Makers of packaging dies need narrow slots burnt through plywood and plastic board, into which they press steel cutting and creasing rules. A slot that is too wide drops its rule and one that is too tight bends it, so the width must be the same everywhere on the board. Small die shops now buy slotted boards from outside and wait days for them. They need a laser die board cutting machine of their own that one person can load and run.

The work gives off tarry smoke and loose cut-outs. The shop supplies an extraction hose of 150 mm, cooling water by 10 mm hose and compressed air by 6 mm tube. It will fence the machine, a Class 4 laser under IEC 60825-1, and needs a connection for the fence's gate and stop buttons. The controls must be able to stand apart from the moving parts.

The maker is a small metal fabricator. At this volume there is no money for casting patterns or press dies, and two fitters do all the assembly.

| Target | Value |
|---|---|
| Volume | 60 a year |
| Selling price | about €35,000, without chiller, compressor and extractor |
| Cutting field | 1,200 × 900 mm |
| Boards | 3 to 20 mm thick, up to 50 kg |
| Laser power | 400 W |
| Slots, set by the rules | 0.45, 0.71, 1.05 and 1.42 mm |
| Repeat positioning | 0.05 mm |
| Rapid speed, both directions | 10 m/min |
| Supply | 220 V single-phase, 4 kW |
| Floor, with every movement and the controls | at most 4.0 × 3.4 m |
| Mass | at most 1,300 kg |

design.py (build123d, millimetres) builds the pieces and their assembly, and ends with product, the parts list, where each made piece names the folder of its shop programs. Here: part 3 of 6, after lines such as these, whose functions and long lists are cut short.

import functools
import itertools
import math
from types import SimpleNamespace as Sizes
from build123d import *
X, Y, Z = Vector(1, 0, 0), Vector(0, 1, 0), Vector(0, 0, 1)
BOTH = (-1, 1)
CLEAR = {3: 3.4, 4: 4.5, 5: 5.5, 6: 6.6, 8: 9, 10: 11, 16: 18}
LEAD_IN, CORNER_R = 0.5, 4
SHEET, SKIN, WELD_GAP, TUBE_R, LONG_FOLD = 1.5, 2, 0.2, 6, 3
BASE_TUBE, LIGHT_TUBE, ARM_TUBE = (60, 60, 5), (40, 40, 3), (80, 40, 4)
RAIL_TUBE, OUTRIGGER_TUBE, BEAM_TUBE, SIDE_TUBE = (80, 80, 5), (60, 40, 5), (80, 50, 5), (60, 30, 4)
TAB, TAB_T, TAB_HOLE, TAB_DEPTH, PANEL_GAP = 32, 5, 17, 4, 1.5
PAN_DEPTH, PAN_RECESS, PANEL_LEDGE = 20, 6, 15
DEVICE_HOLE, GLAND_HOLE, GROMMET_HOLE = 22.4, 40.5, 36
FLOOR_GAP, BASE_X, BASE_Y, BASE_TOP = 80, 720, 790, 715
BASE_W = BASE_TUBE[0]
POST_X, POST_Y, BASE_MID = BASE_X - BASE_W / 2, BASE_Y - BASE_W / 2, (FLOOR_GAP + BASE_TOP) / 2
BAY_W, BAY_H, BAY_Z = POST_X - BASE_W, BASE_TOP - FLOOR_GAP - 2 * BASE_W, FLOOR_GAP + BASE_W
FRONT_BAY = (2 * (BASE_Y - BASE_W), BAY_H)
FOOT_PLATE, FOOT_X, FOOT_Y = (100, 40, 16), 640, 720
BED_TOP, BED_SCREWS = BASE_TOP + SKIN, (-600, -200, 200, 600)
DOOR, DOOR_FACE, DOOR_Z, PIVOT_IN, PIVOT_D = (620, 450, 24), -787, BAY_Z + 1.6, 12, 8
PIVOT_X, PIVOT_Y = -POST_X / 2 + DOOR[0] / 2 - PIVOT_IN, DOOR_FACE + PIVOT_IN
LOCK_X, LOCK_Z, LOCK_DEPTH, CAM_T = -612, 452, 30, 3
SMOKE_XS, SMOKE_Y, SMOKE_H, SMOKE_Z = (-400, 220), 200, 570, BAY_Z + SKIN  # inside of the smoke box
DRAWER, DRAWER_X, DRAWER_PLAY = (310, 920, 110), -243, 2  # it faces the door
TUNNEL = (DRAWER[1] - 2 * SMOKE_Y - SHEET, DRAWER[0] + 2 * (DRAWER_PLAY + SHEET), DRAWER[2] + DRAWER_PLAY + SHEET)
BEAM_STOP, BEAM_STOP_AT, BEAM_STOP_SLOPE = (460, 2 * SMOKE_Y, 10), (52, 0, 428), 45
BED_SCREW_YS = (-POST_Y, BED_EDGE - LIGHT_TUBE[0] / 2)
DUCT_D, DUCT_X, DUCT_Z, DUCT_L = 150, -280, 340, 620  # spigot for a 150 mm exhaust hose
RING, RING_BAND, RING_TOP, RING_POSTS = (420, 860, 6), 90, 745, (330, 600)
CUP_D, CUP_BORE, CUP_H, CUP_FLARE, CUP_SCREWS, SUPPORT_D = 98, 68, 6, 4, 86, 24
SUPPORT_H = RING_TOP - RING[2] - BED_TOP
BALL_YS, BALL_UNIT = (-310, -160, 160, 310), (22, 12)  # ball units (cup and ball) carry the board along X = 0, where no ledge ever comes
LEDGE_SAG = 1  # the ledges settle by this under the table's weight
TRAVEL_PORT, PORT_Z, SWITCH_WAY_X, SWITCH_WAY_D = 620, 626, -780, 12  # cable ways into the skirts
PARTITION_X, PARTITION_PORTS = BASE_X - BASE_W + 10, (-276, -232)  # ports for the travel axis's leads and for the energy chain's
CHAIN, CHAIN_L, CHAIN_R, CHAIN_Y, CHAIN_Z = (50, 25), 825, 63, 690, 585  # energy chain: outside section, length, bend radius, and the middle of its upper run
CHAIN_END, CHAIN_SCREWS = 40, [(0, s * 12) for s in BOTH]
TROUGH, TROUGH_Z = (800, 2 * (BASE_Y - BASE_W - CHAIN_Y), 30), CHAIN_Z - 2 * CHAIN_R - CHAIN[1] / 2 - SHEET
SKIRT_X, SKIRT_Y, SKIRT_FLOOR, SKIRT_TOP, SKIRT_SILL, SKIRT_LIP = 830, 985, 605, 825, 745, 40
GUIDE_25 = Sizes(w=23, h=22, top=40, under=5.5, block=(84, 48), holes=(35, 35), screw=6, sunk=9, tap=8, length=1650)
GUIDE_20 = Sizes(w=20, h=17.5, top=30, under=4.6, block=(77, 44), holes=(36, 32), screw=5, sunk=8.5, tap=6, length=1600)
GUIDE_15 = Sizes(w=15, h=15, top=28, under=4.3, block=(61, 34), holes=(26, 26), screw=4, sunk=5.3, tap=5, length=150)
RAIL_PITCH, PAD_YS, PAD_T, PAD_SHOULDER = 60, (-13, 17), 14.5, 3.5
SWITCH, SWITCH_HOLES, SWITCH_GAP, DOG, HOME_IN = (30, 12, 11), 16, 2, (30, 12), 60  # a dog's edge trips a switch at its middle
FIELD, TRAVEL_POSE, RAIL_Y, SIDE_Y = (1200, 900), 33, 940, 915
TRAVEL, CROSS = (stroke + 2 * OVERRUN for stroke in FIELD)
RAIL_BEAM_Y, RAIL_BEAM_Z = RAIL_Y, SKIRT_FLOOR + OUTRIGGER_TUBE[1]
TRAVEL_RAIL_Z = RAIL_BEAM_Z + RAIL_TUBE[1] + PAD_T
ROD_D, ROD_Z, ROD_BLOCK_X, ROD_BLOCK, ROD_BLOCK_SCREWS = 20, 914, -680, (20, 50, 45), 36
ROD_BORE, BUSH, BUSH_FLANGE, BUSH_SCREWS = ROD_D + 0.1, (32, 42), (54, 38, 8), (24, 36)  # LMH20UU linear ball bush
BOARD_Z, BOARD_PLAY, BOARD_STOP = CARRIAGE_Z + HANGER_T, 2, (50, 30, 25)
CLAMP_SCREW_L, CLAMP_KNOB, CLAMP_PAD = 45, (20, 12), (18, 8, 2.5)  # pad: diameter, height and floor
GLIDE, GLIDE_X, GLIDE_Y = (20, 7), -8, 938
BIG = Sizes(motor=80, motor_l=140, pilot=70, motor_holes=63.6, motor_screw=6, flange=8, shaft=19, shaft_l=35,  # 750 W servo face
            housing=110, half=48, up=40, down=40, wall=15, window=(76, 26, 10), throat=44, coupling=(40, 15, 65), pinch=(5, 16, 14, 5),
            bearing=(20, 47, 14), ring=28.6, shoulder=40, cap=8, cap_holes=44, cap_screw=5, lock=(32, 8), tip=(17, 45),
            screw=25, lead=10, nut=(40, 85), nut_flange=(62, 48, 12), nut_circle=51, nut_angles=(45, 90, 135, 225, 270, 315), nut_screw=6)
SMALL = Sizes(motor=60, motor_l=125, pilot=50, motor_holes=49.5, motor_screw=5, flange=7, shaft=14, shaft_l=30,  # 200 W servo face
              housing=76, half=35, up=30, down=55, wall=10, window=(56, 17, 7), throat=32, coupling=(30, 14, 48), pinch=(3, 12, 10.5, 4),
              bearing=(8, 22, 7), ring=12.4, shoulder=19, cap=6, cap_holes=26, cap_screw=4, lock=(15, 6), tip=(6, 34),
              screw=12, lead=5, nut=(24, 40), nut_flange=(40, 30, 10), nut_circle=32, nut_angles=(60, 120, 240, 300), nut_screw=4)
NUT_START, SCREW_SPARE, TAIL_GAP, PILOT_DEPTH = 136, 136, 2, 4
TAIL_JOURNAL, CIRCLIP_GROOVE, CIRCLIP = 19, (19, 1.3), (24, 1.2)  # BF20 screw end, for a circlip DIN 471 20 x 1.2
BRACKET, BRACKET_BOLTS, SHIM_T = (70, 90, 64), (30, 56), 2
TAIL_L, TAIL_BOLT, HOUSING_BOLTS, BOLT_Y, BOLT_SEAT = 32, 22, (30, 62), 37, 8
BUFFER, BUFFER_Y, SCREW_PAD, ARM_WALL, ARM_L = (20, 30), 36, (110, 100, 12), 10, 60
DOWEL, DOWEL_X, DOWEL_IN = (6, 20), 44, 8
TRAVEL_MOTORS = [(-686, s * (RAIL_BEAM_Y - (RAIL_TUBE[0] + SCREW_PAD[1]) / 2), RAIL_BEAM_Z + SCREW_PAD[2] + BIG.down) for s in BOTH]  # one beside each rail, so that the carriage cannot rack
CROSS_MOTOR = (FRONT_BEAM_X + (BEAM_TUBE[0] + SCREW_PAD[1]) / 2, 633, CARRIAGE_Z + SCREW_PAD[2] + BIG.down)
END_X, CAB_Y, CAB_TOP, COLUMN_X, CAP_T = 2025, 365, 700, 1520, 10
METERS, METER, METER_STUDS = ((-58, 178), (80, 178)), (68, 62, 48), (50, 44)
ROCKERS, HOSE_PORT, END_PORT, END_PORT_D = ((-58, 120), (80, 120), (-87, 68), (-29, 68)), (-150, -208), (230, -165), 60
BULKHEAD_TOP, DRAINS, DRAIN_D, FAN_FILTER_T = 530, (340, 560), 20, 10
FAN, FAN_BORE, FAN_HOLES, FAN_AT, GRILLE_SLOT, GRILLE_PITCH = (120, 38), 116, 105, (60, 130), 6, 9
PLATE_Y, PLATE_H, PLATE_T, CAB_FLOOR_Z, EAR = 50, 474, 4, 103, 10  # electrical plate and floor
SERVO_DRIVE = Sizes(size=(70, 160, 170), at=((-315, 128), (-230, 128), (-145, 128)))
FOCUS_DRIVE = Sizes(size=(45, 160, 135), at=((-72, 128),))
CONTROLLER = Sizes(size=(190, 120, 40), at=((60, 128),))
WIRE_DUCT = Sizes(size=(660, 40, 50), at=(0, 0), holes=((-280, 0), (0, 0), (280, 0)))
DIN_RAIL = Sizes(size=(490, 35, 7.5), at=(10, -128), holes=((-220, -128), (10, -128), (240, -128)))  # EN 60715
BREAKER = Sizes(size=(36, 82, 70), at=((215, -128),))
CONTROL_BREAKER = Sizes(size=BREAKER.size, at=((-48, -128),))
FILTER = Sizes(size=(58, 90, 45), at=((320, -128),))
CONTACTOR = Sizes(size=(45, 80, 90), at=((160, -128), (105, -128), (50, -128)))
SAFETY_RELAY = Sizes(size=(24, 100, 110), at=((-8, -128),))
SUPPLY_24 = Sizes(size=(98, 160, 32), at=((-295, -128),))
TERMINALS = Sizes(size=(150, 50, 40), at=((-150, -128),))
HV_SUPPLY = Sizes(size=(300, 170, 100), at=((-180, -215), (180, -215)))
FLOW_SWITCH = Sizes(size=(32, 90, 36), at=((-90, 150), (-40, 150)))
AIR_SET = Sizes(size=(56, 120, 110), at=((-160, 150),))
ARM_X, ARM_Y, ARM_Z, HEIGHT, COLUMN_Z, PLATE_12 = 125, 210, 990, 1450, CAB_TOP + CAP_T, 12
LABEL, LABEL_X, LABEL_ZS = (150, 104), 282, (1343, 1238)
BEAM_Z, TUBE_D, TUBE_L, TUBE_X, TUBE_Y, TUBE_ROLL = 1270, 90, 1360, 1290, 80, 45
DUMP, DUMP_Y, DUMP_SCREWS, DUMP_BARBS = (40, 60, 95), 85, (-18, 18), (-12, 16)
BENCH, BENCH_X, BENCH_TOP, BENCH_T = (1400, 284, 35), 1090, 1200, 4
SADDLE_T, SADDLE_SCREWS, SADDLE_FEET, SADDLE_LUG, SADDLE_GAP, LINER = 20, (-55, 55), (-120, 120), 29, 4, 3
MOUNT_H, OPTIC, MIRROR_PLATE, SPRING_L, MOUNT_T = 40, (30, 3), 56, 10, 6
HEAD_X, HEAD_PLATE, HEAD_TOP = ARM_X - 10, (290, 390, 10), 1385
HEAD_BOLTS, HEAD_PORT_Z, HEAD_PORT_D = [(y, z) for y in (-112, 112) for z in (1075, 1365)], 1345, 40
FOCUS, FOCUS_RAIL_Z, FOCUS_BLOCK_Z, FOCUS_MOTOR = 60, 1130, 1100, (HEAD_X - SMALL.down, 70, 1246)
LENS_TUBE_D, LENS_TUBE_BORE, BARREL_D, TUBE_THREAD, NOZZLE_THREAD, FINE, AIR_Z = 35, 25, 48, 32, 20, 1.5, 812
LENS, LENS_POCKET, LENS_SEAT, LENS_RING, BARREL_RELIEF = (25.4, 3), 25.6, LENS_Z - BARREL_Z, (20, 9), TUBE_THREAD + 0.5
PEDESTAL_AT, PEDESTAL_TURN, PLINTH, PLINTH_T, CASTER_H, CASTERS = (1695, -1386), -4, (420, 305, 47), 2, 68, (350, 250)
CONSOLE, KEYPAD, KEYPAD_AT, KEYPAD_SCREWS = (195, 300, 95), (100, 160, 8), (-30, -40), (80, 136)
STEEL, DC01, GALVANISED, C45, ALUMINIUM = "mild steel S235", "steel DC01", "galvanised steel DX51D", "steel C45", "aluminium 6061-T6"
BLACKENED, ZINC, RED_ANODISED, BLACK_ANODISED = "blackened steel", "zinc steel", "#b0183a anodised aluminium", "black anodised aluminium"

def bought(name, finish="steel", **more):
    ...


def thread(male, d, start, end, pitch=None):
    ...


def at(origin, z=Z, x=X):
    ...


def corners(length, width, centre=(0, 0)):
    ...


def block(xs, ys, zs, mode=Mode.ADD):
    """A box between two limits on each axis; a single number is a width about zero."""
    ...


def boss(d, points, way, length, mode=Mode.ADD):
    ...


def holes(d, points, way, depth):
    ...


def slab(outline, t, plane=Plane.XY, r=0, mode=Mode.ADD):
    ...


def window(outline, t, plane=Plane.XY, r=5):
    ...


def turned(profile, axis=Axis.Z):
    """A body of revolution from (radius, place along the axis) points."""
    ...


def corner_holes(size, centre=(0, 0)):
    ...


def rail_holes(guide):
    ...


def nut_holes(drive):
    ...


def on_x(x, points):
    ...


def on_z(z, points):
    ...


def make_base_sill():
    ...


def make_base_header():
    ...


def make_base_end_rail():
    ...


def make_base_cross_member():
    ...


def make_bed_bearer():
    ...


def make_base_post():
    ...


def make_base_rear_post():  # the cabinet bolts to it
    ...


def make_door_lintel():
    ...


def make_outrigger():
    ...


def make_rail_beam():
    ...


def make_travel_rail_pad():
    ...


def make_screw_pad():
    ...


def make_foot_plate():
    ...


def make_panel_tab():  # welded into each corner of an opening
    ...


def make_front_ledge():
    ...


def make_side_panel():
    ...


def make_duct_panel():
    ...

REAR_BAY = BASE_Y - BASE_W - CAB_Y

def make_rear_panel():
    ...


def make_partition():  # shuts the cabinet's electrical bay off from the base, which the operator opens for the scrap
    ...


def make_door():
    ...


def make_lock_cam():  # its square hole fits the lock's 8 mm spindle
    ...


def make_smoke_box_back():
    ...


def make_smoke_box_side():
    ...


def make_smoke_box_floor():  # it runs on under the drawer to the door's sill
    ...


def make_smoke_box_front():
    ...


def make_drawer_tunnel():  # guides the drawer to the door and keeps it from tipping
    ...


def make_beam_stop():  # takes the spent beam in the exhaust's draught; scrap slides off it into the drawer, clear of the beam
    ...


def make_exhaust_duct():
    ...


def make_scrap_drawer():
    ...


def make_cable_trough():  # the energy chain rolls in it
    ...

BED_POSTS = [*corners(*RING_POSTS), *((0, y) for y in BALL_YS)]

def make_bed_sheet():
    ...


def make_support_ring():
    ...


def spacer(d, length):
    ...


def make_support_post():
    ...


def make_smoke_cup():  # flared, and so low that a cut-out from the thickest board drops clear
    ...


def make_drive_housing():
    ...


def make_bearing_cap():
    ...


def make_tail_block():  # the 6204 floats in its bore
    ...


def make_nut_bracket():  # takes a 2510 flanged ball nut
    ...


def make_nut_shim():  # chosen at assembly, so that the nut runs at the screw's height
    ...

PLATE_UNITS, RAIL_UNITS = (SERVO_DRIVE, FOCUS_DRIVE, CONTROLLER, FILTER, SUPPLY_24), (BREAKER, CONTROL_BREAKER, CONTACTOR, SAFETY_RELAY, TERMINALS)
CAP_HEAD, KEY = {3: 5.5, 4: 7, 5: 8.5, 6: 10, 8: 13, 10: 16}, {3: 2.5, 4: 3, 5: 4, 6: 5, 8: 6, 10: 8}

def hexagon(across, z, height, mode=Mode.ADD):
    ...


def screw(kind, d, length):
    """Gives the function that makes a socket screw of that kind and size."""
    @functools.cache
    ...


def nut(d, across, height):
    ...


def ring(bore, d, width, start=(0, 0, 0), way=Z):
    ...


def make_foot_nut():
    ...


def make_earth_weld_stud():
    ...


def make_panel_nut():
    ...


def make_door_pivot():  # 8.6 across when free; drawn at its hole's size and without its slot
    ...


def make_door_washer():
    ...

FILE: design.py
@bought(f"snap-on swivel pad {CLAMP_PAD[0]} for an M8 ball end", "black plastic", material="PA6", grams=2)
def make_clamp_pad():
    d, h, floor = CLAMP_PAD
    with BuildPart() as p:
        turned([(0, 0), (d / 2, 0), (d / 2, floor), (4.3, floor + 1), (4.3, h), (3, h), (2.6, h - 0.8), (2.6, floor + 3.8), (3.1, floor + 3.2), (3.1, floor), (0, floor)])
    return p.part


@bought("flanged linear ball bush LMH20UU", grams=170)
def make_rod_bush():  # its origin is the flange's seat
    (d, length), (across, flats, t) = BUSH, BUSH_FLANGE
    with BuildPart() as p:
        boss(across, [(0, 0)], Z, t)
        block(flats, across, (0, t), Mode.INTERSECT)
        boss(d - 0.04, [(0, 0, t)], -Z, length)
        holes(ROD_D + 0.04, [(0, 0, t)], -Z, length)
        holes(CLEAR[5], corners(*BUSH_SCREWS), Z, t)
    return p.part


@bought("ISO4035 M12", ZINC)
def make_handle_nut():
    with BuildPart() as p:
        nut(12, 18, 6)
    return p.part


@bought("ISO2338 {}x{}".format(*DOWEL))
def make_dowel():
    with BuildPart() as p:
        spacer(*DOWEL)
    return p.part


@bought("knurled knob screw M5 x 10", "black plastic", grams=5, threads=[thread(True, 5, (0, 0, 0), (0, 0, -10))])
def make_cover_knob():
    with BuildPart() as p:
        turned([(0, -10), (2.5, -10), (2.5, 0), (5, 0), (5, 19), (11, 19), (11, 27), (9, 29), (0, 29)])
    return p.part


# ---------------------------------------------------------------- Bought: feet, casters and fittings

@bought("levelling foot M16 x 75, pad 100, 10 kN", ZINC, grams=480, threads=[thread(True, 16, (0, 0, 36), (0, 0, 105))])
def make_levelling_foot():
    with BuildPart() as p:
        turned([(0, 0), (50, 0), (50, 6), (40, 14), (16, 24), (8, 26), (8, 104), (7, 105), (0, 105)])
        hexagon(19, 25, 11)
    return p.part


CASTER, WHEEL_D, TRAIL = "swivel caster 48 mm with brake, stem M10", 48, 14


@bought(CASTER, ZINC, grams=90, threads=[thread(True, 10, (0, 0, CASTER_H), (0, 0, CASTER_H + 15))])
def make_caster_fork():
    with BuildPart() as p:
        turned([(0, 52), (19, 52), (19, 60), (12, 63), (12, CASTER_H), (5, CASTER_H), (5, CASTER_H + 15), (0, CASTER_H + 15)])
        for y in (-14, 12):
            slab([(-12, 54), (12, 54), (TRAIL + 8, 20), (TRAIL - 6, 16)], 2, Plane.XZ.offset(y))
        boss(6, [(TRAIL, -16, WHEEL_D / 2)], Y, 32)
    return p.part


@bought(CASTER, "black rubber", grams=45)
def make_caster_wheel():
    r = WHEEL_D / 2
    with BuildPart() as p:
        turned([(3.05, -11.5), (r - 4, -11.5), (r, -7), (r, 7), (r - 4, 11.5), (3.05, 11.5)])
    return p.part


@bought("conduit gland M40 x 1.5 for 42 mm corrugated hose", "black plastic", grams=50, threads=[thread(True, 40, (0, 0, 0), (0, 0, -13), FINE)])
def make_hose_gland():
    with BuildPart() as p:
        turned([(16, -13), (20, -13), (20, 0), (30, 0), (30, 8), (27, 9), (27, 30), (24, 34), (21.5, 34), (21.5, 10), (16, 10)])
    return p.part


def grommet(d, bore, t=SKIN, lip=3):
    r = d / 2
    turned([(bore / 2, -2), (r + 3, -2), (r + 3, 0), (r, 0), (r, t), (r + lip, t), (r + lip, t + 2), (bore / 2, t + 2)])


@bought("sleeve grommet 40 for a 22 mm wall", "black rubber", material="rubber", grams=12)
def make_head_grommet():
    with BuildPart() as p:
        grommet(HEAD_PORT_D, 34, HEAD_PLATE[2] + PLATE_12)
    return p.part


@bought(f"cable grommet {GROMMET_HOLE}", "black rubber", material="rubber", grams=5)
def make_cable_grommet():
    with BuildPart() as p:
        grommet(GROMMET_HOLE, 31)
    return p.part


@bought(f"cable grommet {SWITCH_WAY_D} for a 5 mm wall", "black rubber", material="rubber", grams=1)
def make_beam_grommet():
    with BuildPart() as p:
        grommet(SWITCH_WAY_D, 9.5, RAIL_TUBE[2], lip=0.8)
    return p.part


@bought(f"blind grommet {END_PORT_D}", "black rubber", material="rubber", grams=14)
def make_port_grommet():
    with BuildPart() as p:
        grommet(END_PORT_D, 52)
        boss(54, [(0, 0, -2)], Z, 1)
    return p.part


BUSH_22 = [thread(True, 22, (0, 0, 0), (0, 0, -14), FINE)]


def panel_device(front, depth, bore=0):
    """A device for a 22 mm hole: its outline in front of the panel, and its threaded body behind."""
    turned([(bore / 2, -depth), (9, -depth), (9, -14), (11, -14), (11, 0), *front, (bore / 2, front[-1][1])])


CAM_LOCK = "wing cam lock M22 with detent"


@bought(CAM_LOCK, "chrome", grams=40, threads=BUSH_22)
def make_lock_barrel():
    with BuildPart() as p:
        panel_device([(14, 0), (14, 2), (12, 4)], LOCK_DEPTH - 0.3, 14.1)
    return p.part


@bought(CAM_LOCK, "black plastic", grams=30, threads=[thread(False, 4, (0, 0, -LOCK_DEPTH - 3), (0, 0, 7 - LOCK_DEPTH))])
def make_lock_wing():
    with BuildPart() as p:
        turned([(0, -LOCK_DEPTH), (7, -LOCK_DEPTH), (7, 4.05), (10, 4.05), (10, 12), (0, 12)])
        slab([(-9, 12), (9, 12), (19, 26), (15, 38), (-15, 38), (-19, 26)], 6, Plane.XZ.offset(-3), r=3)
        block(8, 8, (-LOCK_DEPTH - 2.8, -LOCK_DEPTH))
        holes(4, [(0, 0, -LOCK_DEPTH - 3)], Z, 10)
    return p.part


@bought("wide washer M4, 12 x 1", ZINC, grams=1)
def make_cam_washer():
    with BuildPart() as p:
        ring(4.3, 12, 1)
    return p.part


@bought("self-adhesive laser warning plate", "#f5e21c plastic", grams=8)
def make_warning_plate():
    with BuildPart() as p:
        slab(corners(*LABEL), 0.5, r=3)
    return p.part


@bought("self-adhesive aluminium rating plate", "#9aa0b8 paint", grams=20)
def make_rating_plate():
    return make_warning_plate()


# ---------------------------------------------------------------- Bought: guides and drives

def rail_section(guide, play=0):
    w, h = guide.w, guide.h
    half = [(w / 2, 0), (w / 2, 0.3 * h), (0.33 * w, 0.42 * h), (0.33 * w, 0.6 * h), (w / 2, 0.72 * h), (w / 2, h - 1), (w / 2 - 1, h + play)]
    return [(u + play, v) for u, v in half] + [(-u - play, v) for u, v in half[::-1]]


def rail(guide):
    slab(rail_section(guide), guide.length, Plane.YZ.offset(-guide.length / 2))
    mouths = [(x, 0, guide.h) for x in rail_holes(guide)]
    holes(CLEAR[guide.screw], mouths, -Z, guide.h)
    holes(CAP_HEAD[guide.screw] + 1, mouths, -Z, guide.sunk)


def guide_block(guide):
    length, width = guide.block
    block(0.7 * length, width, (guide.under, guide.top))
    block(length, width - 2, (guide.under + 0.5, guide.top - 2))  # return caps and wipers
    window(rail_section(guide, 0.04), length, Plane.YZ.offset(-length / 2), 0)
    holes(guide.screw, on_z(guide.top, corners(*guide.holes)), -Z, guide.tap)


def block_threads(guide):
    return [thread(False, guide.screw, (*q, guide.top), (*q, guide.top - guide.tap)) for q in corners(*guide.holes)]


def servo(drive):
    """Flange, stator case, encoder cap and the two plugs, behind the mounting face at X = 0."""
    side, case = drive.motor, drive.motor_l - 30
    cut = side / 2 - 0.38 * side
    slab(corners(side, side), drive.flange, Plane.YZ.offset(-drive.flange), r=4)
    octagon = [(side / 2, -cut), (side / 2, cut), (cut, side / 2), (-cut, side / 2), (-side / 2, cut), (-side / 2, -cut), (-cut, -side / 2), (cut, -side / 2)]
    slab(octagon, case, Plane.YZ.offset(-case))
    boss(0.8 * side, [(-drive.motor_l, 0, 0)], X, 30)
    boss(drive.pilot - 0.04, [(0, 0, 0)], X, 3)
    for x in servo_plugs(drive):
        block((x - 9, x + 9), (0, side / 2 + 12), 16)
    holes(CLEAR[drive.motor_screw], on_x(0, corners(drive.motor_holes, drive.motor_holes)), -X, drive.flange)
    holes(drive.shaft + 0.1, [(3, 0, 0)], -X, case)


def servo_plugs(drive):
    """Where the power and the encoder plug lie along the motor."""
    return 45 - drive.motor_l, 15 - drive.motor_l


def servo_shaft(drive):
    boss(drive.shaft, [(drive.shaft_l, 0, 0)], -X, drive.shaft_l + drive.motor_l - 33.05)


def ball_screw(drive, length, tail):
    """Coupling end, lock nut thread, bearing journal, ball track, and the tail journal with its circlip groove if it has one."""
    tip, journal, r = drive.tip[0] / 2, drive.bearing[0] / 2, drive.screw / 2
    start, end = lock_thread(drive)[0]["from"][0], drive.housing + length
    root, near_flank, far_flank = CIRCLIP_GROOVE[0] / 2, end + drive.bearing[2], end + drive.bearing[2] + CIRCLIP_GROOVE[1]
    groove = [(journal, near_flank), (root, near_flank), (root, far_flank), (journal, far_flank)]
    far = [(r, end), (journal, end), *groove, (journal, end + tail - 1), (journal - 1, end + tail), (0, end + tail)] if tail else [(r, end - 1), (r - 1, end), (0, end)]
    turned([(0, drive.tip[1]), (tip - LEAD_IN, drive.tip[1]), (tip, drive.tip[1] + LEAD_IN), (tip, start), (journal, start), (journal, drive.housing), (r, drive.housing), *far], Axis.X)


def lock_thread(drive):
    face = drive.housing - 2 * drive.bearing[2]
    return [thread(True, drive.bearing[0], (face - drive.lock[1] - 3, 0, 0), (face + 1, 0, 0), 1)]


def ball_nut(drive):
    d, flats, t = drive.nut_flange
    boss(d, [(0, 0, 0)], X, t)
    block((0, t), flats, d, Mode.INTERSECT)
    boss(drive.nut[0] - 0.04, [(0, 0, 0)], X, drive.nut[1])
    holes(drive.screw + 0.1, [(0, 0, 0)], X, drive.nut[1])
    holes(CLEAR[drive.nut_screw], on_x(0, nut_holes(drive)), X, t)


def coupling(drive):
    """Two clamping hubs with the disc pack between them."""
    d, start, end = drive.coupling
    r, mid = d / 2, (drive.shaft_l + drive.tip[1]) / 2
    turned([(drive.shaft / 2, start), (r, start), (r, mid - 3), (r - 3, mid - 3), (r - 3, mid + 3), (r, mid + 3), (r, end),
            (drive.tip[0] / 2, end), (drive.tip[0] / 2, mid), (drive.shaft / 2, mid)], Axis.X)
    size, _, _, seat_z = drive.pinch
    for hub in ((start, mid - 2), (mid + 2, end)):
        block(hub, (0, r), 1.5, Mode.SUBTRACT)
    holes(CAP_HEAD[size] + 0.6, pinch_screws(drive), Z, r)
    holes(CLEAR[size], pinch_screws(drive), -Z, seat_z)
    holes(size, pinch_screws(drive), -Z, d)


def pinch_screws(drive):
    return [(x, *drive.pinch[2:]) for x in (drive.coupling[1] + 8, drive.coupling[2] - 7)]


def pinch_threads(drive):
    return [thread(False, drive.pinch[0], (x, y, -0.75), (x, y, z - drive.pinch[1] - 2)) for x, y, z in pinch_screws(drive)]


def lock_nut(drive):
    nut(drive.bearing[0], round(0.86 * drive.lock[0]), drive.lock[1])


def inner_ring(drive):
    ring(drive.bearing[0], drive.ring, drive.bearing[2])


def outer_ring(drive):
    ring(drive.ring + 0.1, *drive.bearing[1:])


def catalogue(name, feature, *sizes):
    """A catalogue part that is one feature in a given size."""
    def make():
        with BuildPart() as p:
            feature(*sizes)
        return p.part
    make.__name__ = name
    return make


HG25, HG20, HG15 = (f"linear guide HGH{n}CA, rail {g.length}" for n, g in ((25, GUIDE_25), (20, GUIDE_20), (15, GUIDE_15)))
make_travel_rail = bought(HG25, grams=5300)(catalogue("travel_rail", rail, GUIDE_25))
make_travel_block = bought(HG25, grams=510, threads=block_threads(GUIDE_25))(catalogue("travel_block", guide_block, GUIDE_25))
make_cross_rail = bought(HG20, grams=3540)(catalogue("cross_rail", rail, GUIDE_20))
make_cross_block = bought(HG20, grams=300, threads=block_threads(GUIDE_20))(catalogue("cross_block", guide_block, GUIDE_20))
make_focus_rail = bought(HG15, grams=220)(catalogue("focus_rail", rail, GUIDE_15))
make_focus_block = bought(HG15, grams=180, threads=block_threads(GUIDE_15))(catalogue("focus_block", guide_block, GUIDE_15))

SERVO_750 = "AC servo motor 220 V 750 W, 2.4 N m, 3000 rpm, 17-bit encoder"
SERVO_200 = "AC servo motor 220 V 200 W, 0.64 N m, 3000 rpm, 17-bit encoder, 24 V brake"
make_table_motor = bought(SERVO_750, "black paint", grams=2600)(catalogue("table_motor", servo, BIG))
make_table_rotor = bought(SERVO_750, grams=310)(catalogue("table_rotor", servo_shaft, BIG))
make_focus_motor = bought(SERVO_200, "black paint", grams=1260)(catalogue("focus_motor", servo, SMALL))
make_focus_rotor = bought(SERVO_200, grams=145)(catalogue("focus_rotor", servo_shaft, SMALL))

TRAVEL_SCREW, CROSS_SCREW, FOCUS_SCREW = (f"ball screw {size} C5, stroke {n}, preloaded nut with wipers" for size, n in ((2510, TRAVEL), (2510, CROSS), (1205, FOCUS)))
make_travel_ball_screw = bought(TRAVEL_SCREW, grams=4900, threads=lock_thread(BIG))(catalogue("travel_ball_screw", ball_screw, BIG, TRAVEL + SCREW_SPARE + TAIL_GAP, TAIL_JOURNAL))
make_travel_ball_nut = bought(TRAVEL_SCREW, grams=560)(catalogue("travel_ball_nut", ball_nut, BIG))
make_cross_ball_screw = bought(CROSS_SCREW, grams=3850, threads=lock_thread(BIG))(catalogue("cross_ball_screw", ball_screw, BIG, CROSS + SCREW_SPARE + TAIL_GAP, TAIL_JOURNAL))
make_cross_ball_nut = bought(CROSS_SCREW, grams=560)(catalogue("cross_ball_nut", ball_nut, BIG))
make_focus_ball_screw = bought(FOCUS_SCREW, grams=115, threads=lock_thread(SMALL))(catalogue("focus_ball_screw", ball_screw, SMALL, 120, 0))
make_focus_ball_nut = bought(FOCUS_SCREW, grams=140)(catalogue("focus_ball_nut", ball_nut, SMALL))

make_table_coupling = bought("clamping double disc coupling 40 x 50, bores 19 and 17, 12 N m", "aluminium", grams=130, threads=pinch_threads(BIG))(catalogue("table_coupling", coupling, BIG))
make_focus_coupling = bought("clamping double disc coupling 30 x 34, bores 14 and 6, 3 N m", "aluminium", grams=50, threads=pinch_threads(SMALL))(catalogue("focus_coupling", coupling, SMALL))
make_table_lock_nut = bought("bearing lock nut M20 x 1, self-locking", BLACKENED, grams=25, threads=[thread(False, 20, (0, 0, 0), (0, 0, BIG.lock[1]), 1)])(catalogue("table_lock_nut", lock_nut, BIG))
make_focus_lock_nut = bought("bearing lock nut M8 x 1, self-locking", BLACKENED, grams=5, threads=[thread(False, 8, (0, 0, 0), (0, 0, SMALL.lock[1]), 1)])(catalogue("focus_lock_nut", lock_nut, SMALL))
make_thrust_inner_ring = bought("angular contact bearing 7204 2RS", grams=40)(catalogue("thrust_inner_ring", inner_ring, BIG))
make_thrust_outer_ring = bought("angular contact bearing 7204 2RS", grams=70)(catalogue("thrust_outer_ring", outer_ring, BIG))
make_tail_inner_ring = bought("BEARING 6204")(catalogue("tail_inner_ring", inner_ring, BIG))
make_tail_outer_ring = bought("BEARING 6204")(catalogue("tail_outer_ring", outer_ring, BIG))
make_focus_inner_ring = bought("angular contact bearing 708 2RS", grams=4)(catalogue("focus_inner_ring", inner_ring, SMALL))
make_focus_outer_ring = bought("angular contact bearing 708 2RS", grams=8)(catalogue("focus_outer_ring", outer_ring, SMALL))


@bought("circlip DIN 471 20 x 1.2", BLACKENED, material="spring steel", grams=1.3, flexible=True)
def make_tail_circlip():  # keeps the tail bearing on its journal
    d, t = CIRCLIP
    with BuildPart() as p:
        boss(d, [(0, 0)], Z, t)
        block(10, (0, d / 2 + 1), (0, t))
        holes(CIRCLIP_GROOVE[0], [(0, 0)], Z, t)
        block(2, (0, d), (0, t), Mode.SUBTRACT)
        holes(2, [(s * 3, d / 2 - 1) for s in BOTH], Z, t)
    return p.part


@bought("rubber buffer 20 x 30, 90 Shore A, stud M6", "black rubber", grams=16, threads=[thread(True, 6, (0, 0, 0), (0, 0, -7))])
def make_buffer():
    d, h = BUFFER
    with BuildPart() as p:
        turned([(0, -7), (3, -7), (3, 0), (d / 2, 0), (d / 2, h - 2), (d / 2 - 2, h), (0, h)])
    return p.part


@bought("nylon glide 20 x 7, stud M6", "black plastic", grams=5, threads=[thread(True, 6, (0, 0, 0), (0, 0, 10))])
def make_bar_glide():  # under load the clamp bar stands on the table's sides, and the rods only guide it
    d, h = GLIDE
    with BuildPart() as p:
        turned([(0, -h), (d / 2 - 1, -h), (d / 2, 1 - h), (d / 2, 0), (3, 0), (3, 10), (0, 10)])
    return p.part


@bought("ball transfer unit, nylon ball 12, stud M6, 150 N", ZINC, grams=25, threads=[thread(True, 6, (0, 0, 0), (0, 0, -10))])
def make_ball_unit():  # its top is level with the settled ledges; the ball is drawn in one with its cup
    (cup, ball), height = BALL_UNIT, BOARD_Z - LEDGE_SAG - BED_TOP - SUPPORT_H
    with BuildPart() as p:
        turned([(0, -10), (3, -10), (3, 0), (cup / 2, 0), (cup / 2, height - 7), (ball / 2, height - 3), (0, height - 3)])
        with Locations((0, 0, height - ball / 2)):
            Sphere(ball / 2)
    return p.part


@bought("inductive proximity switch 24 V, flat 30 x 12, range 4", "#e07818 plastic", grams=15)
def make_limit_switch():
    with BuildPart() as p:
        block(*SWITCH[:2], (0, SWITCH[2]))
        mouths = [(s * SWITCH_HOLES / 2, 0, SWITCH[2]) for s in BOTH]
        holes(CLEAR[3], mouths, -Z, SWITCH[2])
        holes(6.2, mouths, -Z, 4)
    return p.part


@bought("fail-safe inductive guard switch 24 V, two channels, for series wiring, flat 30 x 12, range 8", "yellow plastic", grams=20)
def make_guard_switch():
    return make_limit_switch()


@bought("photoelectric switch M12, 24 V, background suppression, range 150", "nickel", grams=25, threads=[thread(True, 12, (0, 0, 0), (0, 0, -16), 1)])
def make_bar_sensor():
    with BuildPart() as p:
        boss(12, [(0, 0, -16)], Z, 55)
        hexagon(17, 0, 4)
    return p.part


@bought("sensor nut M12 x 1", "nickel", grams=4, threads=[thread(False, 12, (0, 0, 0), (0, 0, 4), 1)])
def make_sensor_nut():
    with BuildPart() as p:
        nut(12, 17, 4)
    return p.part


@bought(f"end bracket of energy chain 38 x 18, R{CHAIN_R}, {CHAIN_L} long, sold with its links", "black plastic", grams=220,
        threads=[thread(False, 4, (*q, 0), (*q, 5)) for q in CHAIN_SCREWS])
def make_chain_end():  # the links between the two brackets are drawn among the cables
    w, h = CHAIN
    with BuildPart() as p:
        block(CHAIN_END, w, (0, h))
        block(CHAIN_END, w - 12, (5, h), Mode.SUBTRACT)
        holes(4, CHAIN_SCREWS, Z, 5)
    return p.part


# ---------------------------------------------------------------- Bought: laser and optics

NIPPLE_X, NIPPLE_TOP, ELECTRODE_X, ELECTRODE_TOP = TUBE_L / 2 - 150, TUBE_D / 2 + 16, TUBE_L / 2 - 25, TUBE_D / 2 + 10
LEG_D, LEG_PITCH, FOLD_HEAD_D, BOOT = 24, 28, 82, (22, 30)


@bought(f"sealed U-folded CO2 laser tube 200 W, linearly polarised, water cooled, {TUBE_D} x {TUBE_L}", "clear", material="glass", grams=4200)
def make_laser_tube():  # two legs give 2.6 m of discharge; the fold's mirrors polarise the beam square to the plane of the legs
    end, r = TUBE_L / 2, TUBE_D / 2
    legs = [X * -end, X * -end + (Z * LEG_PITCH).rotate(Axis.X, 180 - TUBE_ROLL)]  # the beam leaves by the first
    with BuildPart() as jacket:
        boss(TUBE_D - 5, [(65 - end, 0, 0)], X, TUBE_L - 130)
    with BuildPart() as p:
        turned([(0, 50 - end), (r - 3, 50 - end), (r, 60 - end), (r, end - 60), (FOLD_HEAD_D / 2, end - 50), (FOLD_HEAD_D / 2, end), (0, end)], Axis.X)
        boss(10, [(s * NIPPLE_X, 0, 0) for s in BOTH], Z, NIPPLE_TOP)
        boss(5, [(s * ELECTRODE_X, 0, 0) for s in BOTH], Z, ELECTRODE_TOP)
        add(jacket.part, mode=Mode.SUBTRACT)
        boss(LEG_D, legs, X, TUBE_L - 55)
    return p.part


@bought("push-on silicone anode boot 50 kV", "red rubber", material="silicone", grams=12)
def make_anode_boot():
    with BuildPart() as p:
        spacer(*BOOT)
        holes(5, [(0, 0)], Z, BOOT[1])
        holes(7, [(0, 0, ELECTRODE_TOP - FOLD_HEAD_D / 2)], Z, BOOT[1])
    return p.part


@bought("water-cooled beam dump for 10.6 um, takes 500 W, mouth 25, 10 mm barbs", BLACK_ANODISED, material=ALUMINIUM, grams=560,
        threads=[thread(False, 6, (0, y, 0), (0, y, 14)) for y in DUMP_SCREWS])
def make_beam_dump():
    w, length, h = DUMP
    with BuildPart() as p:
        block(w, length, (0, h))
        holes(25, [(0, -length / 2, BEAM_Z - BENCH_TOP)], Y, length - 15)
        boss(10, [(0, y, h) for y in DUMP_BARBS], Z, 16)
        holes(6, [(0, y) for y in DUMP_SCREWS], Z, 14)
    return p.part


@bought("self-adhesive sponge rubber strip 20 x 3", "black rubber", material="rubber", grams=15)
def make_saddle_liner():
    with BuildPart() as p:
        ring(TUBE_D, TUBE_D + 2 * LINER, SADDLE_T, (-SADDLE_T / 2, 0, 0), X)
    return p.part


def disc(d, t):
    boss(d, [(0, 0)], -Z, t)


make_mirror = bought("coated silicon mirror 30 x 3, 99.7% at 10.6 um", "chrome", grams=5)(catalogue("mirror", disc, *OPTIC))
make_beam_combiner = bought("ZnSe polarising beam combiner 30 x 3", "#e8b030 plastic", material="glass", grams=11)(catalogue("beam_combiner", disc, *OPTIC))
make_focus_lens = bought("ZnSe lens 25.4, focal length 127", "#e8b030 plastic", material="glass", grams=8)(catalogue("focus_lens", disc, *LENS))


@bought("ORING 19x1.5", "black rubber")
def make_lens_seal():
    with BuildPart() as p:
        Torus(10.25, 0.75)
    return p.part


@bought("push-in elbow M5 for 6 mm air tube", "nickel", grams=9, threads=[thread(True, 5, (0, 0, 0), (0, 0, -5))])
def make_air_elbow():
    with BuildPart() as p:
        turned([(0, -5), (2.5, -5), (2.5, 0), (5, 0), (5, 22), (0, 22)])
        boss(9, [(0, 0, 16)], X, 16)
        holes(2.5, [(0, 0, -5)], Z, 22)
        holes(4, [(0, 0, 16)], X, 16)
    return p.part


# ---------------------------------------------------------------- Bought: electrics and services

def case(unit, *sockets):
    """A unit that clips on 35 mm rail or has two screw ears; each socket is (x, y, width, height) on its front."""
    w, h, depth = unit.size
    if unit in RAIL_UNITS:
        _, rail_w, rail_h = DIN_RAIL.size
        block(w, h, (rail_h, depth))
        for s in BOTH:
            hook = [(0.1, 0), (0.1, -1.1), (-0.6, -1.1), (0.1, -4), (1.3, -4), (1.3, 0)]
            slab([(s * (rail_w / 2 + u), rail_h + v) for u, v in hook], w, Plane.YZ.offset(-w / 2))
    else:
        block(w, h, (0, depth))
        block(min(w, 30), h + 4 * EAR, (0, 2))
        holes(CLEAR[4], [(0, s * (h / 2 + EAR)) for s in BOTH], Z, 2)
    for x, y, across, high in sockets:
        block((x - across / 2, x + across / 2), (y - high / 2, y + high / 2), (depth, depth + SOCKET))


@bought("top-hat rail EN 60715, 35 x 7.5", ZINC, grams=160)
def make_din_rail():
    length, w, h = DIN_RAIL.size
    half = [(13.5, 0), (13.5, h - 1), (w / 2, h - 1), (w / 2, h), (12.5, h), (12.5, 1)]
    with BuildPart() as p:
        slab(half + [(-u, v) for u, v in half[::-1]], length, Plane.YZ.offset(-length / 2))
        holes(CLEAR[4], [(x - DIN_RAIL.at[0], 0) for x, _ in DIN_RAIL.holes], Z, 1)
    return p.part


SOCKET = 8
DRIVE_SOCKETS = ((-10, 45, 12, 45), (-10, -45, 12, 45), (10, 45, 12, 36), (10, -45, 12, 24))
make_servo_drive = bought("AC servo drive 220 V 750 W, 14 A peak", "dark grey plastic", grams=1500)(catalogue("servo_drive", case, SERVO_DRIVE, *DRIVE_SOCKETS))
make_focus_drive = bought("AC servo drive 220 V 200 W, 5 A peak", "dark grey plastic", grams=900)(catalogue("focus_drive", case, FOCUS_DRIVE, *DRIVE_SOCKETS))
make_motion_controller = bought("offline laser motion controller 24 V 12 W, three axes", "#2a4a8a paint", grams=700)(catalogue("motion_controller", case, CONTROLLER, (0, 45, 170, 12), (0, -45, 170, 12)))
BREAKER_FRONT = ((0, 30, 30, 12), (0, 0, 30, 10), (0, -30, 30, 12))
make_breaker = bought("residual current circuit breaker 2-pole 230 V C25, 30 mA type F", "white plastic", grams=220)(catalogue("breaker", case, BREAKER, *BREAKER_FRONT))
make_control_breaker = bought("circuit breaker 2-pole 230 V C6", "white plastic", grams=220)(catalogue("control_breaker", case, CONTROL_BREAKER, *BREAKER_FRONT))
make_mains_filter = bought("mains filter 250 V 30 A", "aluminium", grams=350)(catalogue("mains_filter", case, FILTER, (0, 30, 40, 12), (0, -30, 40, 12)))
make_contactor = bought("contactor 230 V 25 A, coil 24 V", "grey plastic", grams=380)(catalogue("contactor", case, CONTACTOR, (0, 30, 40, 12), (0, -30, 40, 12)))
make_safety_relay = bought("safety relay 24 V, two channels, manual reset, three safety contacts and a PNP status output", "yellow plastic", grams=200)(catalogue("safety_relay", case, SAFETY_RELAY, (0, 30, 22, 14), (0, -30, 22, 14)))
make_control_supply = bought("switching power supply 220 V to 24 V 150 W", "aluminium", grams=480)(catalogue("control_supply", case, SUPPLY_24, (0, 65, 80, 14)))
make_terminal_strip = bought("terminal strip 400 V 32 A, with earth blocks and six 10 A fuse blocks", "grey plastic", grams=300)(catalogue("terminal_strip", case, TERMINALS, (0, 15, 146, 10), (0, -15, 146, 10)))


@bought("CO2 laser power supply 220 V 1700 W, 26 kV 58 mA running, 40 kV striking, with fan", "black paint", grams=4200)
def make_laser_supply():
    with BuildPart() as p:
        case(HV_SUPPLY, (-120, 50, 14, 50), (120, 60, 20, 20), (120, 20, 14, 14))
        ring(70, 80, 3, (0, 0, HV_SUPPLY.size[2]))
    return p.part


make_flow_switch = bought("water flow switch 24 V, 2 l/min, 10 mm barbs", "brass", grams=160)(catalogue("flow_switch", case, FLOW_SWITCH, (0, 30, 14, 14), (0, -30, 14, 14), (0, 0, 8, 8)))
make_air_set = bought("air filter, regulator, pressure switch and 24 V 5 W valve, 8 bar", "grey paint", grams=750)(catalogue("air_set", case, AIR_SET, (0, 45, 12, 12), (0, -45, 12, 12), (0, 0, 24, 24)))


@bought("axial fan 120 x 38, 24 V 6 W, 170 m3/h", "black plastic", grams=250)
def make_cabinet_fan():
    side, depth = FAN
    with BuildPart() as p:
        slab(corners(side, side), depth, r=6)
        holes(FAN_BORE, [(0, 0)], Z, depth)
        holes(CLEAR[4], corners(FAN_HOLES, FAN_HOLES), Z, depth)
        boss(50, [(0, 0)], Z, depth - 2)
        block(side - 2, 4, (0, 3))
        block(4, side - 2, (0, 3))
        with Locations(*(Rot(0, 0, a) * Pos(37, 0, 20) * Rot(45, 0, 0) for a in range(0, 360, 72))):
            Box(36, 30, 1.5)
    return p.part


@bought("fan filter 120 with G3 mat", "black plastic", grams=40)
def make_fan_filter():
    with BuildPart() as p:
        slab(corners(FAN[0] + 5, FAN[0] + 5), FAN_FILTER_T, r=6)
        holes(FAN_BORE, [(0, 0)], Z, FAN_FILTER_T)
        holes(CLEAR[4], corners(FAN_HOLES, FAN_HOLES), Z, FAN_FILTER_T)
        with Locations((0, 0, FAN_FILTER_T - 1)), PolarLocations(0, 4, angular_range=180):
            Box(FAN[0], 3, 2)
    return p.part


@bought("slotted wire duct 40 x 50", "grey plastic", grams=260)
def make_wire_duct():
    length, w, h = WIRE_DUCT.size
    with BuildPart() as p:
        block(length, w, (0, h))
        block(length, w - 3, (2, h), Mode.SUBTRACT)
        with Locations((0, 0, h)), GridLocations(40, 0, 16, 1):
            Box(12, w, h, mode=Mode.SUBTRACT)
        holes(CLEAR[4], WIRE_DUCT.holes, Z, 2)
    return p.part


@bought("panel milliammeter 100 mA DC", "#dfe9f2 plastic", grams=70, threads=[thread(True, 3, (*q, 0), (*q, -10)) for q in corners(*METER_STUDS)])
def make_meter():
    w, h, d = METER
    with BuildPart() as p:
        slab(corners(w, h), 10, r=3)
        window(corners(w - 8, 34, (0, 10)), 1, Plane.XY.offset(9), 2)
        boss(7, [(0, -16, 10)], Z, 1.5)  # zero screw
        block(1, (-7, 22), (9, 9.6))  # pointer
        boss(d, [(0, 0)], -Z, 36)
        boss(3, corners(*METER_STUDS), -Z, 10)
    return p.part


@bought("snap-in rocker switch 250 V 6 A, 28 x 13", "#55585e plastic", grams=8)
def make_rocker_switch():
    with BuildPart() as p:
        block(34, 18, (0, 2))
        block(28, 13, (-18, 0))
        slab([(-12, 2), (12, 2), (12, 6), (0, 3.5), (-12, 3)], 11, Plane.XZ.offset(-5.5))
        slab([(-14.6, -SHEET), (14.6, -SHEET), (14, -7), (-14, -7)], 6, Plane.XZ.offset(-3))  # spring barbs
    return p.part


@bought("toggle switch 24 V 3 A, bush M6 x 0.75", "nickel", grams=6, threads=[thread(True, 6, (0, 0, 0), (0, 0, 7), 0.75)])
def make_toggle_switch():
    with BuildPart() as p:
        block(8, 13, (-14, 0))
        boss(6, [(0, 0)], Z, 7)
        boss(3, [(0, 0, 6)], Z.rotate(Axis.X, 7), 11)
    return p.part


@bought("bush nut M6 x 0.75", "nickel", grams=1, threads=[thread(False, 6, (0, 0, 0), (0, 0, 2), 0.75)])
def make_toggle_nut():
    with BuildPart() as p:
        nut(6, 10, 2)
    return p.part


make_stop_button = bought("emergency stop button 22 mm, two NC contacts, 24 V", "red plastic", grams=60, threads=BUSH_22)(
    catalogue("stop_button", panel_device, [(15, 0), (15, 8), (10, 8), (10, 14), (24, 14), (24, 21), (16, 27)], 45))
PUSH_BUTTON = [(14.5, 0), (14.5, 6), (11, 6), (11, 9)]
make_red_button = bought("push button 22 mm, red, 24 V", "#a01820 plastic", grams=30, threads=BUSH_22)(catalogue("red_button", panel_device, PUSH_BUTTON, 40))
make_green_button = bought("push button 22 mm, green, 24 V", "#1c5a34 plastic", grams=30, threads=BUSH_22)(catalogue("green_button", panel_device, PUSH_BUTTON, 40))
make_emission_lamp = bought("pilot lamp 22 mm, red, LED 24 V 0.5 W", "#a01820 plastic", grams=25, threads=BUSH_22)(catalogue("emission_lamp", panel_device, PUSH_BUTTON, 40))
make_interlock_socket = bought("remote interlock socket 22 mm, six poles, 24 V", "black plastic", grams=30, threads=BUSH_22)(catalogue("interlock_socket", panel_device, [(14.5, 0), (14.5, 4), (10, 4), (10, 16)], 30))  # IEC 60825-1
make_key_switch = bought("key switch 22 mm, 24 V", "black plastic", grams=45, threads=BUSH_22)(catalogue("key_switch", panel_device, [(14.5, 0), (14.5, 6), (8, 6), (8, 11)], 40))
make_isolator = bought("rotary isolator switch 2-pole 230 V 32 A", "red plastic", grams=120, threads=BUSH_22)(catalogue("isolator", panel_device, [(30, 0), (30, 8), (16, 10), (14, 30)], 55))
make_mains_inlet = bought("mains inlet connector 250 V 32 A, L N PE", "#2a4a8a plastic", grams=70, threads=BUSH_22)(catalogue("mains_inlet", panel_device, [(18, 0), (18, 5), (15, 5), (15, 26)], 30))
make_water_union = bought("bulkhead union M22 for 10 mm water hose", "brass", grams=70, threads=BUSH_22)(catalogue("water_union", panel_device, [(15, 0), (15, 6), (6, 6), (6, 28)], 30, 8))
make_air_union = bought("bulkhead union M22 for 6 mm air tube", "nickel", grams=60, threads=BUSH_22)(catalogue("air_union", panel_device, [(15, 0), (15, 6), (7, 6), (7, 16)], 30, 4))


KEYPAD_UNIT, SCREEN, SCREEN_AT = "operator keypad with 3.5 inch screen, 24 V", (54, 74), (12, 30)


@bought(KEYPAD_UNIT, "#a9adb8 plastic", grams=220, threads=[thread(False, 3, (*q, 0), (*q, 6)) for q in corners(*KEYPAD_SCREWS)])
def make_keypad():
    w, length, t = KEYPAD
    with BuildPart() as p:
        slab(corners(w, length), t, r=5)
        window(corners(*SCREEN, SCREEN_AT), 2, Plane.XY.offset(t - 2), 0)
        with Locations((0, -44, t)), GridLocations(20, 18, 4, 3):
            Box(14, 13, 2)
        with Locations((-32, 30, t)), GridLocations(0, 19, 1, 4):
            Box(12, 14, 2)
        block(20, 40, (-12, 0))  # socket
        holes(3, corners(*KEYPAD_SCREWS), Z, 6)
    return p.part


@bought(KEYPAD_UNIT, "#1c2a5c plastic", grams=30)
def make_screen():
    with BuildPart() as p:
        slab(corners(*SCREEN, SCREEN_AT), 2, Plane.XY.offset(KEYPAD[2] - 2))
    return p.part

# ---------------------------------------------------------------- Places, joins and order of assembly

# Screws of guides, drives, stops and moving frames go in with medium threadlocker. Frames are coated before anything is screwed on.
COPIES, BODIES, JOINS = {}, {"frame": []}, []
TURNED = Rot(0, 0, 180)
ALONG_X = at((0, 0, 0), X, Y)  # lays a piece's Z along X, and its X along Y


def put(make, places, way=None, travel=100, body="frame", **more):
    """Places copies of a piece; gives the step that brings them there."""
    names = []
    for place in [places] if isinstance(places, Location) else places:
        COPIES.setdefault(make.piece, []).append(place * make())
        names.append(f"{make.piece}-{len(COPIES[make.piece])}")
    BODIES.setdefault(body, []).extend(names)
    return {"put": names, **({"from": list(way), "travel": travel} if way else {}), **more}


def together(*steps):
    """The parts of one bought unit go in as one."""
    return {**steps[0], "put": [name for step in steps for name in step["put"]]}


def axis_of(place, way=Z):
    return (place * Pos(way)).position - place.position


def screws(kind, d, length, frame, points, out=Z, body="frame", **path):
    """Screws with their heads at points of a frame, driven in against the way out."""
    return put(screw(kind, d, length), [frame * Plane(q, z_dir=out).location for q in points], None if path else axis_of(frame, out), length + 3, body, **path)


def group(name, steps, way=None, travel=100, **more):
    return [{"group": name, "steps": steps}, {"put": ["@" + name], **({"from": list(way), "travel": travel} if way else {}), **more}]


def copy_named(name):
    piece, _, number = name.rpartition("-")
    return COPIES[piece][int(number) - 1]


def last(make, back=0):
    return f"{make.piece}-{len(COPIES[make.piece]) - back}"


def joined(step, other, how):
    JOINS.extend([name, other, how] for name in step["put"])
    return step


def welded(*steps):
    """Welds between all pieces of these steps that meet on a face."""
    boxes = {name: copy_named(name).bounding_box() for step in steps for name in step["put"]}
    for (a, box_a), (b, box_b) in itertools.combinations(boxes.items(), 2):
        shared = sorted(min(p, q) - max(r, s) for p, q, r, s in zip(box_a.max, box_b.max, box_a.min, box_b.min))
        if shared[0] > -0.3 and shared[1] > 1 and shared[2] > 10 and copy_named(a).distance_to(copy_named(b)) < 0.3:
            JOINS.append([b, a, "weld"])
    return list(steps)


def side_of(s):
    """Turns a piece that is drawn for the near side (-1) round for the far side (1)."""
    return TURNED if s > 0 else Location()


def tabs(frame, size, way=Z):
    places = [frame * Pos(*q) * Rot(0, 0, 90 * k) for k, q in enumerate(corners(*size))]
    return put(make_panel_tab, places, axis_of(frame, way), 60)


def ledges(make, frame, height):
    return put(make, [frame * side_of(s) * Pos(0, -height / 2) for s in BOTH], axis_of(frame), 60)


def screwed_panel(make, frame, size, t=SKIN):
    return [put(make, frame, axis_of(frame)), screws("Button", 5, 8, frame, on_z(t, corner_holes(size)))]


def devices(make, frame, points, nut=make_panel_nut, t=SHEET, body="frame"):
    """Devices through a panel whose front is the frame's XY, each with its nut behind."""
    return [put(make, [frame * Pos(*q) for q in points], axis_of(frame), 70, body),
            put(nut, [frame * Pos(*q, -t) * Rot(180, 0, 0) for q in points], axis_of(frame, -Z), 60, body)]


def mitred_frame(long_sides, end, centre, half_x, half_y):
    return [put(long_sides[0], Pos(centre - Y * half_y), Z),
            put(end, [Pos(centre + X * s * half_x) * Rot(0, 0, 90 * s) for s in BOTH], Z),
            put(long_sides[1], Pos(centre + Y * half_y) * TURNED, Z)]


def switches(places, way, body="frame", make=make_limit_switch):
    return [put(make, places, way, 40, body),
            *(screws("Cap", 3, 12, place, [(s * SWITCH_HOLES / 2, 0, SWITCH[2] - 4) for s in BOTH], body=body) for place in places)]


def railed(make, guide, place, length, body="frame"):
    return [put(make, place, axis_of(place), 60, body), screws("Cap", guide.screw, length, place, [(x, 0, guide.h - guide.sunk) for x in rail_holes(guide)], body=body)]


def feet(name, points):
    return [step for k, q in enumerate(points) for step in group(f"{name} foot {k + 1}", [
        put(make_levelling_foot, Pos(*q)), put(make_foot_nut, Pos(*q, FLOOR_GAP - FOOT_PLATE[2] - 14.8), Z, 60)], -Z, 45)]


FRONT_FRAME = at((TAB_DEPTH - BASE_X, 0, BASE_MID), -X, -Y)
BASE_FEET = [(x, s * FOOT_Y) for x in (-FOOT_X, 0, FOOT_X) for s in BOTH]
TRAVEL_DRIVES, CROSS_DRIVE, FOCUS_DRIVE_AT = [at(q) for q in TRAVEL_MOTORS], at(CROSS_MOTOR, Z, -Y), at(FOCUS_MOTOR, -X, -Z)
BEAM_STOP_FRAME = Pos(*BEAM_STOP_AT) * Rot(0, -BEAM_STOP_SLOPE, 0)


def tail_at(stroke):
    return BIG.housing + stroke + SCREW_SPARE + TAIL_GAP


def tail_pad_end(stroke):
    return tail_at(stroke) + TAIL_BOLT + HOUSING_BOLTS[0]


def bracket_at(run):
    return NUT_START + run + BIG.nut_flange[2] + BRACKET[0] / 2


def pad_places(frame, stroke):
    under = frame * Pos(0, 0, -BIG.down - SCREW_PAD[2])
    return [under, under * Pos(tail_pad_end(stroke)) * TURNED]


def base_frame():
    low, high, cross_x = FLOOR_GAP + BASE_W / 2, BASE_TOP - BASE_W / 2, SMOKE_XS[1] + BASE_W / 2
    bearer_ys = [*(s * (SMOKE_Y + SHEET + LIGHT_TUBE[0] / 2) for s in BOTH), BED_SCREW_YS[1]]
    def infill(x, s):
        return at((x * POST_X / 2, s * (BASE_Y - PAN_RECESS), BASE_MID), Y * -s, X * s)
    return welded(
        *mitred_frame([make_base_sill] * 2, make_base_end_rail, Z * low, POST_X, POST_Y),
        put(make_base_cross_member, [at((s * cross_x, 0, low), Z, Y) for s in BOTH], Z),
        put(make_foot_plate, [at((*q, FLOOR_GAP - FOOT_PLATE[2]), Z, Y) for q in BASE_FEET], -Z),
        put(make_base_post, [Pos(x, s * POST_Y, BASE_MID) for x in (-POST_X, 0, POST_X) for s in BOTH], Z),
        put(make_base_rear_post, [at((POST_X, s * (CAB_Y - BASE_W / 2), BASE_MID), Z * s) for s in BOTH], Z),
        put(make_smoke_box_floor, Pos(0, 0, BAY_Z), Z),
        put(make_smoke_box_back, at((0, SMOKE_Y + SHEET, SMOKE_Z), -Y), Z),
        put(make_smoke_box_side, [Pos(x, 0, SMOKE_Z) * ALONG_X for x in (SMOKE_XS[0] - SHEET, SMOKE_XS[1])], Z),
        put(make_smoke_box_front, at((0, -SMOKE_Y, SMOKE_Z), -Y), -Y),
        put(make_drawer_tunnel, at((DRAWER_X, -SMOKE_Y - SHEET - TUNNEL[0] / 2, SMOKE_Z + TUNNEL[2]), -Z, Y), Z, 150),
        {**tabs(BEAM_STOP_FRAME, BEAM_STOP[:2]), "from": list(Z), "travel": SMOKE_H},
        *mitred_frame([make_base_header] * 2, make_base_end_rail, Z * high, POST_X, POST_Y),
        put(make_bed_bearer, [Pos(0, y, BASE_TOP - LIGHT_TUBE[1] / 2) for y in bearer_ys], Z),
        put(make_door_lintel, Pos(-POST_X / 2, -POST_Y, high - BASE_W), -Y),
        put(make_side_panel, infill(1, -1), -Y),
        put(make_side_panel, infill(1, 1), Y),
        put(make_duct_panel, infill(-1, 1), Y),
        put(make_exhaust_duct, at((DUCT_X, SMOKE_Y - 5, DUCT_Z), Y), Y, DUCT_L),
        put(make_rear_panel, [at((BASE_X - PAN_RECESS, s * (CAB_Y + REAR_BAY / 2), BASE_MID), -X, Y) for s in BOTH], X),
        tabs(FRONT_FRAME, FRONT_BAY),
        ledges(make_front_ledge, FRONT_FRAME, BAY_H),
        put(make_earth_weld_stud, BASE_STUD, Z),
        put(make_partition, Pos(PARTITION_X, 0, BASE_MID) * ALONG_X, -X),
        put(make_panel_tab, at((BASE_W - BASE_X, DOOR_FACE + DOOR[2], LOCK_Z - 12), -Y), -Y),
        *(put(make_outrigger, [at((x, s * BASE_Y, SKIRT_FLOOR + OUTRIGGER_TUBE[1] / 2), Z, Y * s) for x in (-POST_X, 0, POST_X)], Y * s) for s in BOTH),
        put(make_rail_beam, [Pos(0, s * RAIL_BEAM_Y, RAIL_BEAM_Z + RAIL_TUBE[1] / 2) * side_of(s) for s in BOTH], Z),
        put(make_travel_rail_pad, [Pos(0, s * RAIL_Y, TRAVEL_RAIL_Z - PAD_T) * side_of(-s) for s in BOTH], Z),
        put(make_screw_pad, [place for frame in TRAVEL_DRIVES for place in pad_places(frame, TRAVEL)], Z),
        put(make_cable_trough, Pos(TROUGH[0] / 2 - POST_X, CHAIN_Y, TROUGH_Z), -X, TROUGH[0] + BASE_W))


def door_and_bed():
    lock = at((LOCK_X, DOOR_FACE, LOCK_Z), -Y)
    cam = at((LOCK_X, DOOR_FACE + LOCK_DEPTH, LOCK_Z), Y, -X)
    bed = Pos(0, 0, BASE_TOP)
    return [
        put(make_scrap_drawer, Pos(DRAWER_X, SMOKE_Y - DRAWER[1] / 2, SMOKE_Z), -Y, SMOKE_Y + BASE_Y, "drawer"),
        put(make_beam_stop, BEAM_STOP_FRAME, Z, SMOKE_H),
        screws("Sunk", 5, 16, BEAM_STOP_FRAME, on_z(BEAM_STOP[2], corner_holes(BEAM_STOP)), path=[[-20, 0, 20], [0, 0, SMOKE_H]]),
        put(make_chain_end, Pos(0, CHAIN_Y, TROUGH_Z + SHEET), Z, 350),
        screws("Cap", 4, 6, Pos(0, CHAIN_Y, TROUGH_Z), CHAIN_SCREWS, -Z, path=[[0, 0, -20], [200, 0, 0], [0, 0, 400]]),
        put(make_door_washer, Pos(PIVOT_X, PIVOT_Y, BAY_Z), -Y),
        *group("door", [
            put(make_door, at((-POST_X / 2, DOOR_FACE, DOOR_Z + DOOR[1] / 2), Y, -X), body="door"),
            together(put(make_lock_barrel, lock, -Y, body="door"), put(make_lock_wing, lock, body="lock")),
            put(make_panel_nut, lock * Pos(0, 0, -SHEET) * Rot(180, 0, 0), Y, body="door")], -Y),
        joined(put(make_door_pivot, Pos(PIVOT_X, PIVOT_Y, BAY_Z - 7), path=[[0, 0, 150], [0, 100, 0], [0, 0, BAY_H]]), "Base sill-1", "press"),
        joined(put(make_door_pivot, Pos(PIVOT_X, PIVOT_Y, BASE_TOP - 2 * BASE_W - 9), path=[[0, 0, -20], [0, 100, 0], [0, 0, 200]]), "Door lintel-1", "press"),
        put(make_lock_cam, cam, Y, body="lock"),
        put(make_cam_washer, cam * Pos(0, 0, 3), Y, body="lock"),
        screws("Cap", 4, 8, cam, [(0, 0, 4)], body="lock", path=[[0, 100, 0], [0, 0, BAY_H]]),
        *group("bed", [
            put(make_bed_sheet, bed),
            put(make_smoke_cup, Pos(0, 0, BED_TOP), Z),
            screws("Cap", 4, 8, bed, [(s * CUP_SCREWS / 2, 0) for s in BOTH], -Z),
            put(make_support_post, [Pos(*q, BED_TOP) for q in BED_POSTS], Z),
            screws("Cap", 6, 12, bed, BED_POSTS, -Z),
            put(make_ball_unit, [Pos(0, y, BED_TOP + SUPPORT_H) for y in BALL_YS], Z),
            put(make_support_ring, Pos(0, 0, RING_TOP - RING[2]), Z),
            screws("Sunk", 6, 16, Pos(0, 0, RING_TOP), corners(*RING_POSTS))], Z)]


def motor_end(name, drive, frame, fixed, spindle, parts, roll=0):
    """Housing with its bearings, lock nut, coupling and motor, slid onto the ball screw that was placed last."""
    shaft, house, inner, outer, cap, lock, coupler, motor, rotor = parts
    way, width = axis_of(frame, X), drive.bearing[2]
    def along(x):
        return frame * Pos(x) * ALONG_X
    # Journals are k5 in the inner rings, and both are drawn at the nominal size
    bearings = [together(put(outer, along(x), way, body=fixed), joined(put(inner, along(x), body=spindle), last(shaft), "press"))
                for x in (drive.housing - 2 * width, drive.housing - width)]
    return [
        *group(f"{name} housing", [
            put(house, frame, body=fixed), *bearings, put(cap, along(drive.housing), way, body=fixed),
            screws("Cap", drive.cap_screw, drive.cap + 8, along(drive.housing + drive.cap), corners(drive.cap_holes, drive.cap_holes), body=fixed)], -way, 130),
        put(lock, along(drive.housing - 2 * width - drive.lock[1]), -way, body=spindle),
        joined(put(coupler, frame, -way, body=spindle), last(shaft), "clamp"),
        together(put(motor, frame * Rot(roll, 0, 0), -way, body=fixed), joined(put(rotor, frame, body=spindle), last(coupler), "clamp")),
        {**screws("Cap", *drive.pinch[:2], frame, pinch_screws(drive), body=spindle), "travel": 60},
        screws("Cap", drive.motor_screw, 4 * drive.motor_screw - 4, along(-drive.flange), corners(drive.motor_holes, drive.motor_holes), -Z, fixed)]


def table_drive(name, frame, stroke, run, shaft, ball_nut_of, fixed, moving, pads, roll=0):
    """A complete table drive, built on the bench and set down on the dowels of its two pads."""
    way, spindle, tail = axis_of(frame, X), f"{name} spindle", frame * Pos(tail_at(stroke))
    nut_place = frame * Pos(NUT_START + run)
    parts = (shaft, make_drive_housing, make_thrust_inner_ring, make_thrust_outer_ring, make_bearing_cap, make_table_lock_nut, make_table_coupling, make_table_motor, make_table_rotor)
    return [
        *(joined(put(make_dowel, [place * Pos(DOWEL_X, s * BOLT_Y) for s in BOTH], Z, 150, fixed), pad, "press") for place, pad in zip(pad_places(frame, stroke), pads)),
        *group(f"{name} drive", [
            together(put(shaft, frame, body=spindle), put(ball_nut_of, nut_place, body=moving)),
            put(make_nut_bracket, frame * Pos(bracket_at(run)), way, stroke, moving),
            screws("Cap", 6, 20, nut_place, on_x(0, nut_holes(BIG)), -X, moving),
            *motor_end(name, BIG, frame, fixed, spindle, parts, roll),
            put(make_buffer, frame * at((BIG.housing + BIG.cap, BUFFER_Y, 0), X, Y), way, 20, fixed),
            together(put(make_tail_outer_ring, tail * ALONG_X, way, body=fixed), joined(put(make_tail_inner_ring, tail * ALONG_X, body=spindle), last(shaft), "press")),
            joined(put(make_tail_circlip, tail * ALONG_X * Pos(0, 0, BIG.bearing[2]), way, 20, spindle), last(shaft), "snap"),
            put(make_tail_block, tail, way, body=fixed),
            put(make_buffer, tail * at((0, BUFFER_Y, 0), -X, Y), -way, 20, fixed)], Z, 150),
        screws("Cap", 8, 60, frame, [(x, s * BOLT_Y, BOLT_SEAT) for x in (*HOUSING_BOLTS, tail_at(stroke) + TAIL_BOLT) for s in BOTH], body=fixed),
        put(make_nut_shim, frame * Pos(bracket_at(run), 0, BRACKET[2] / 2), Z, body=moving)]
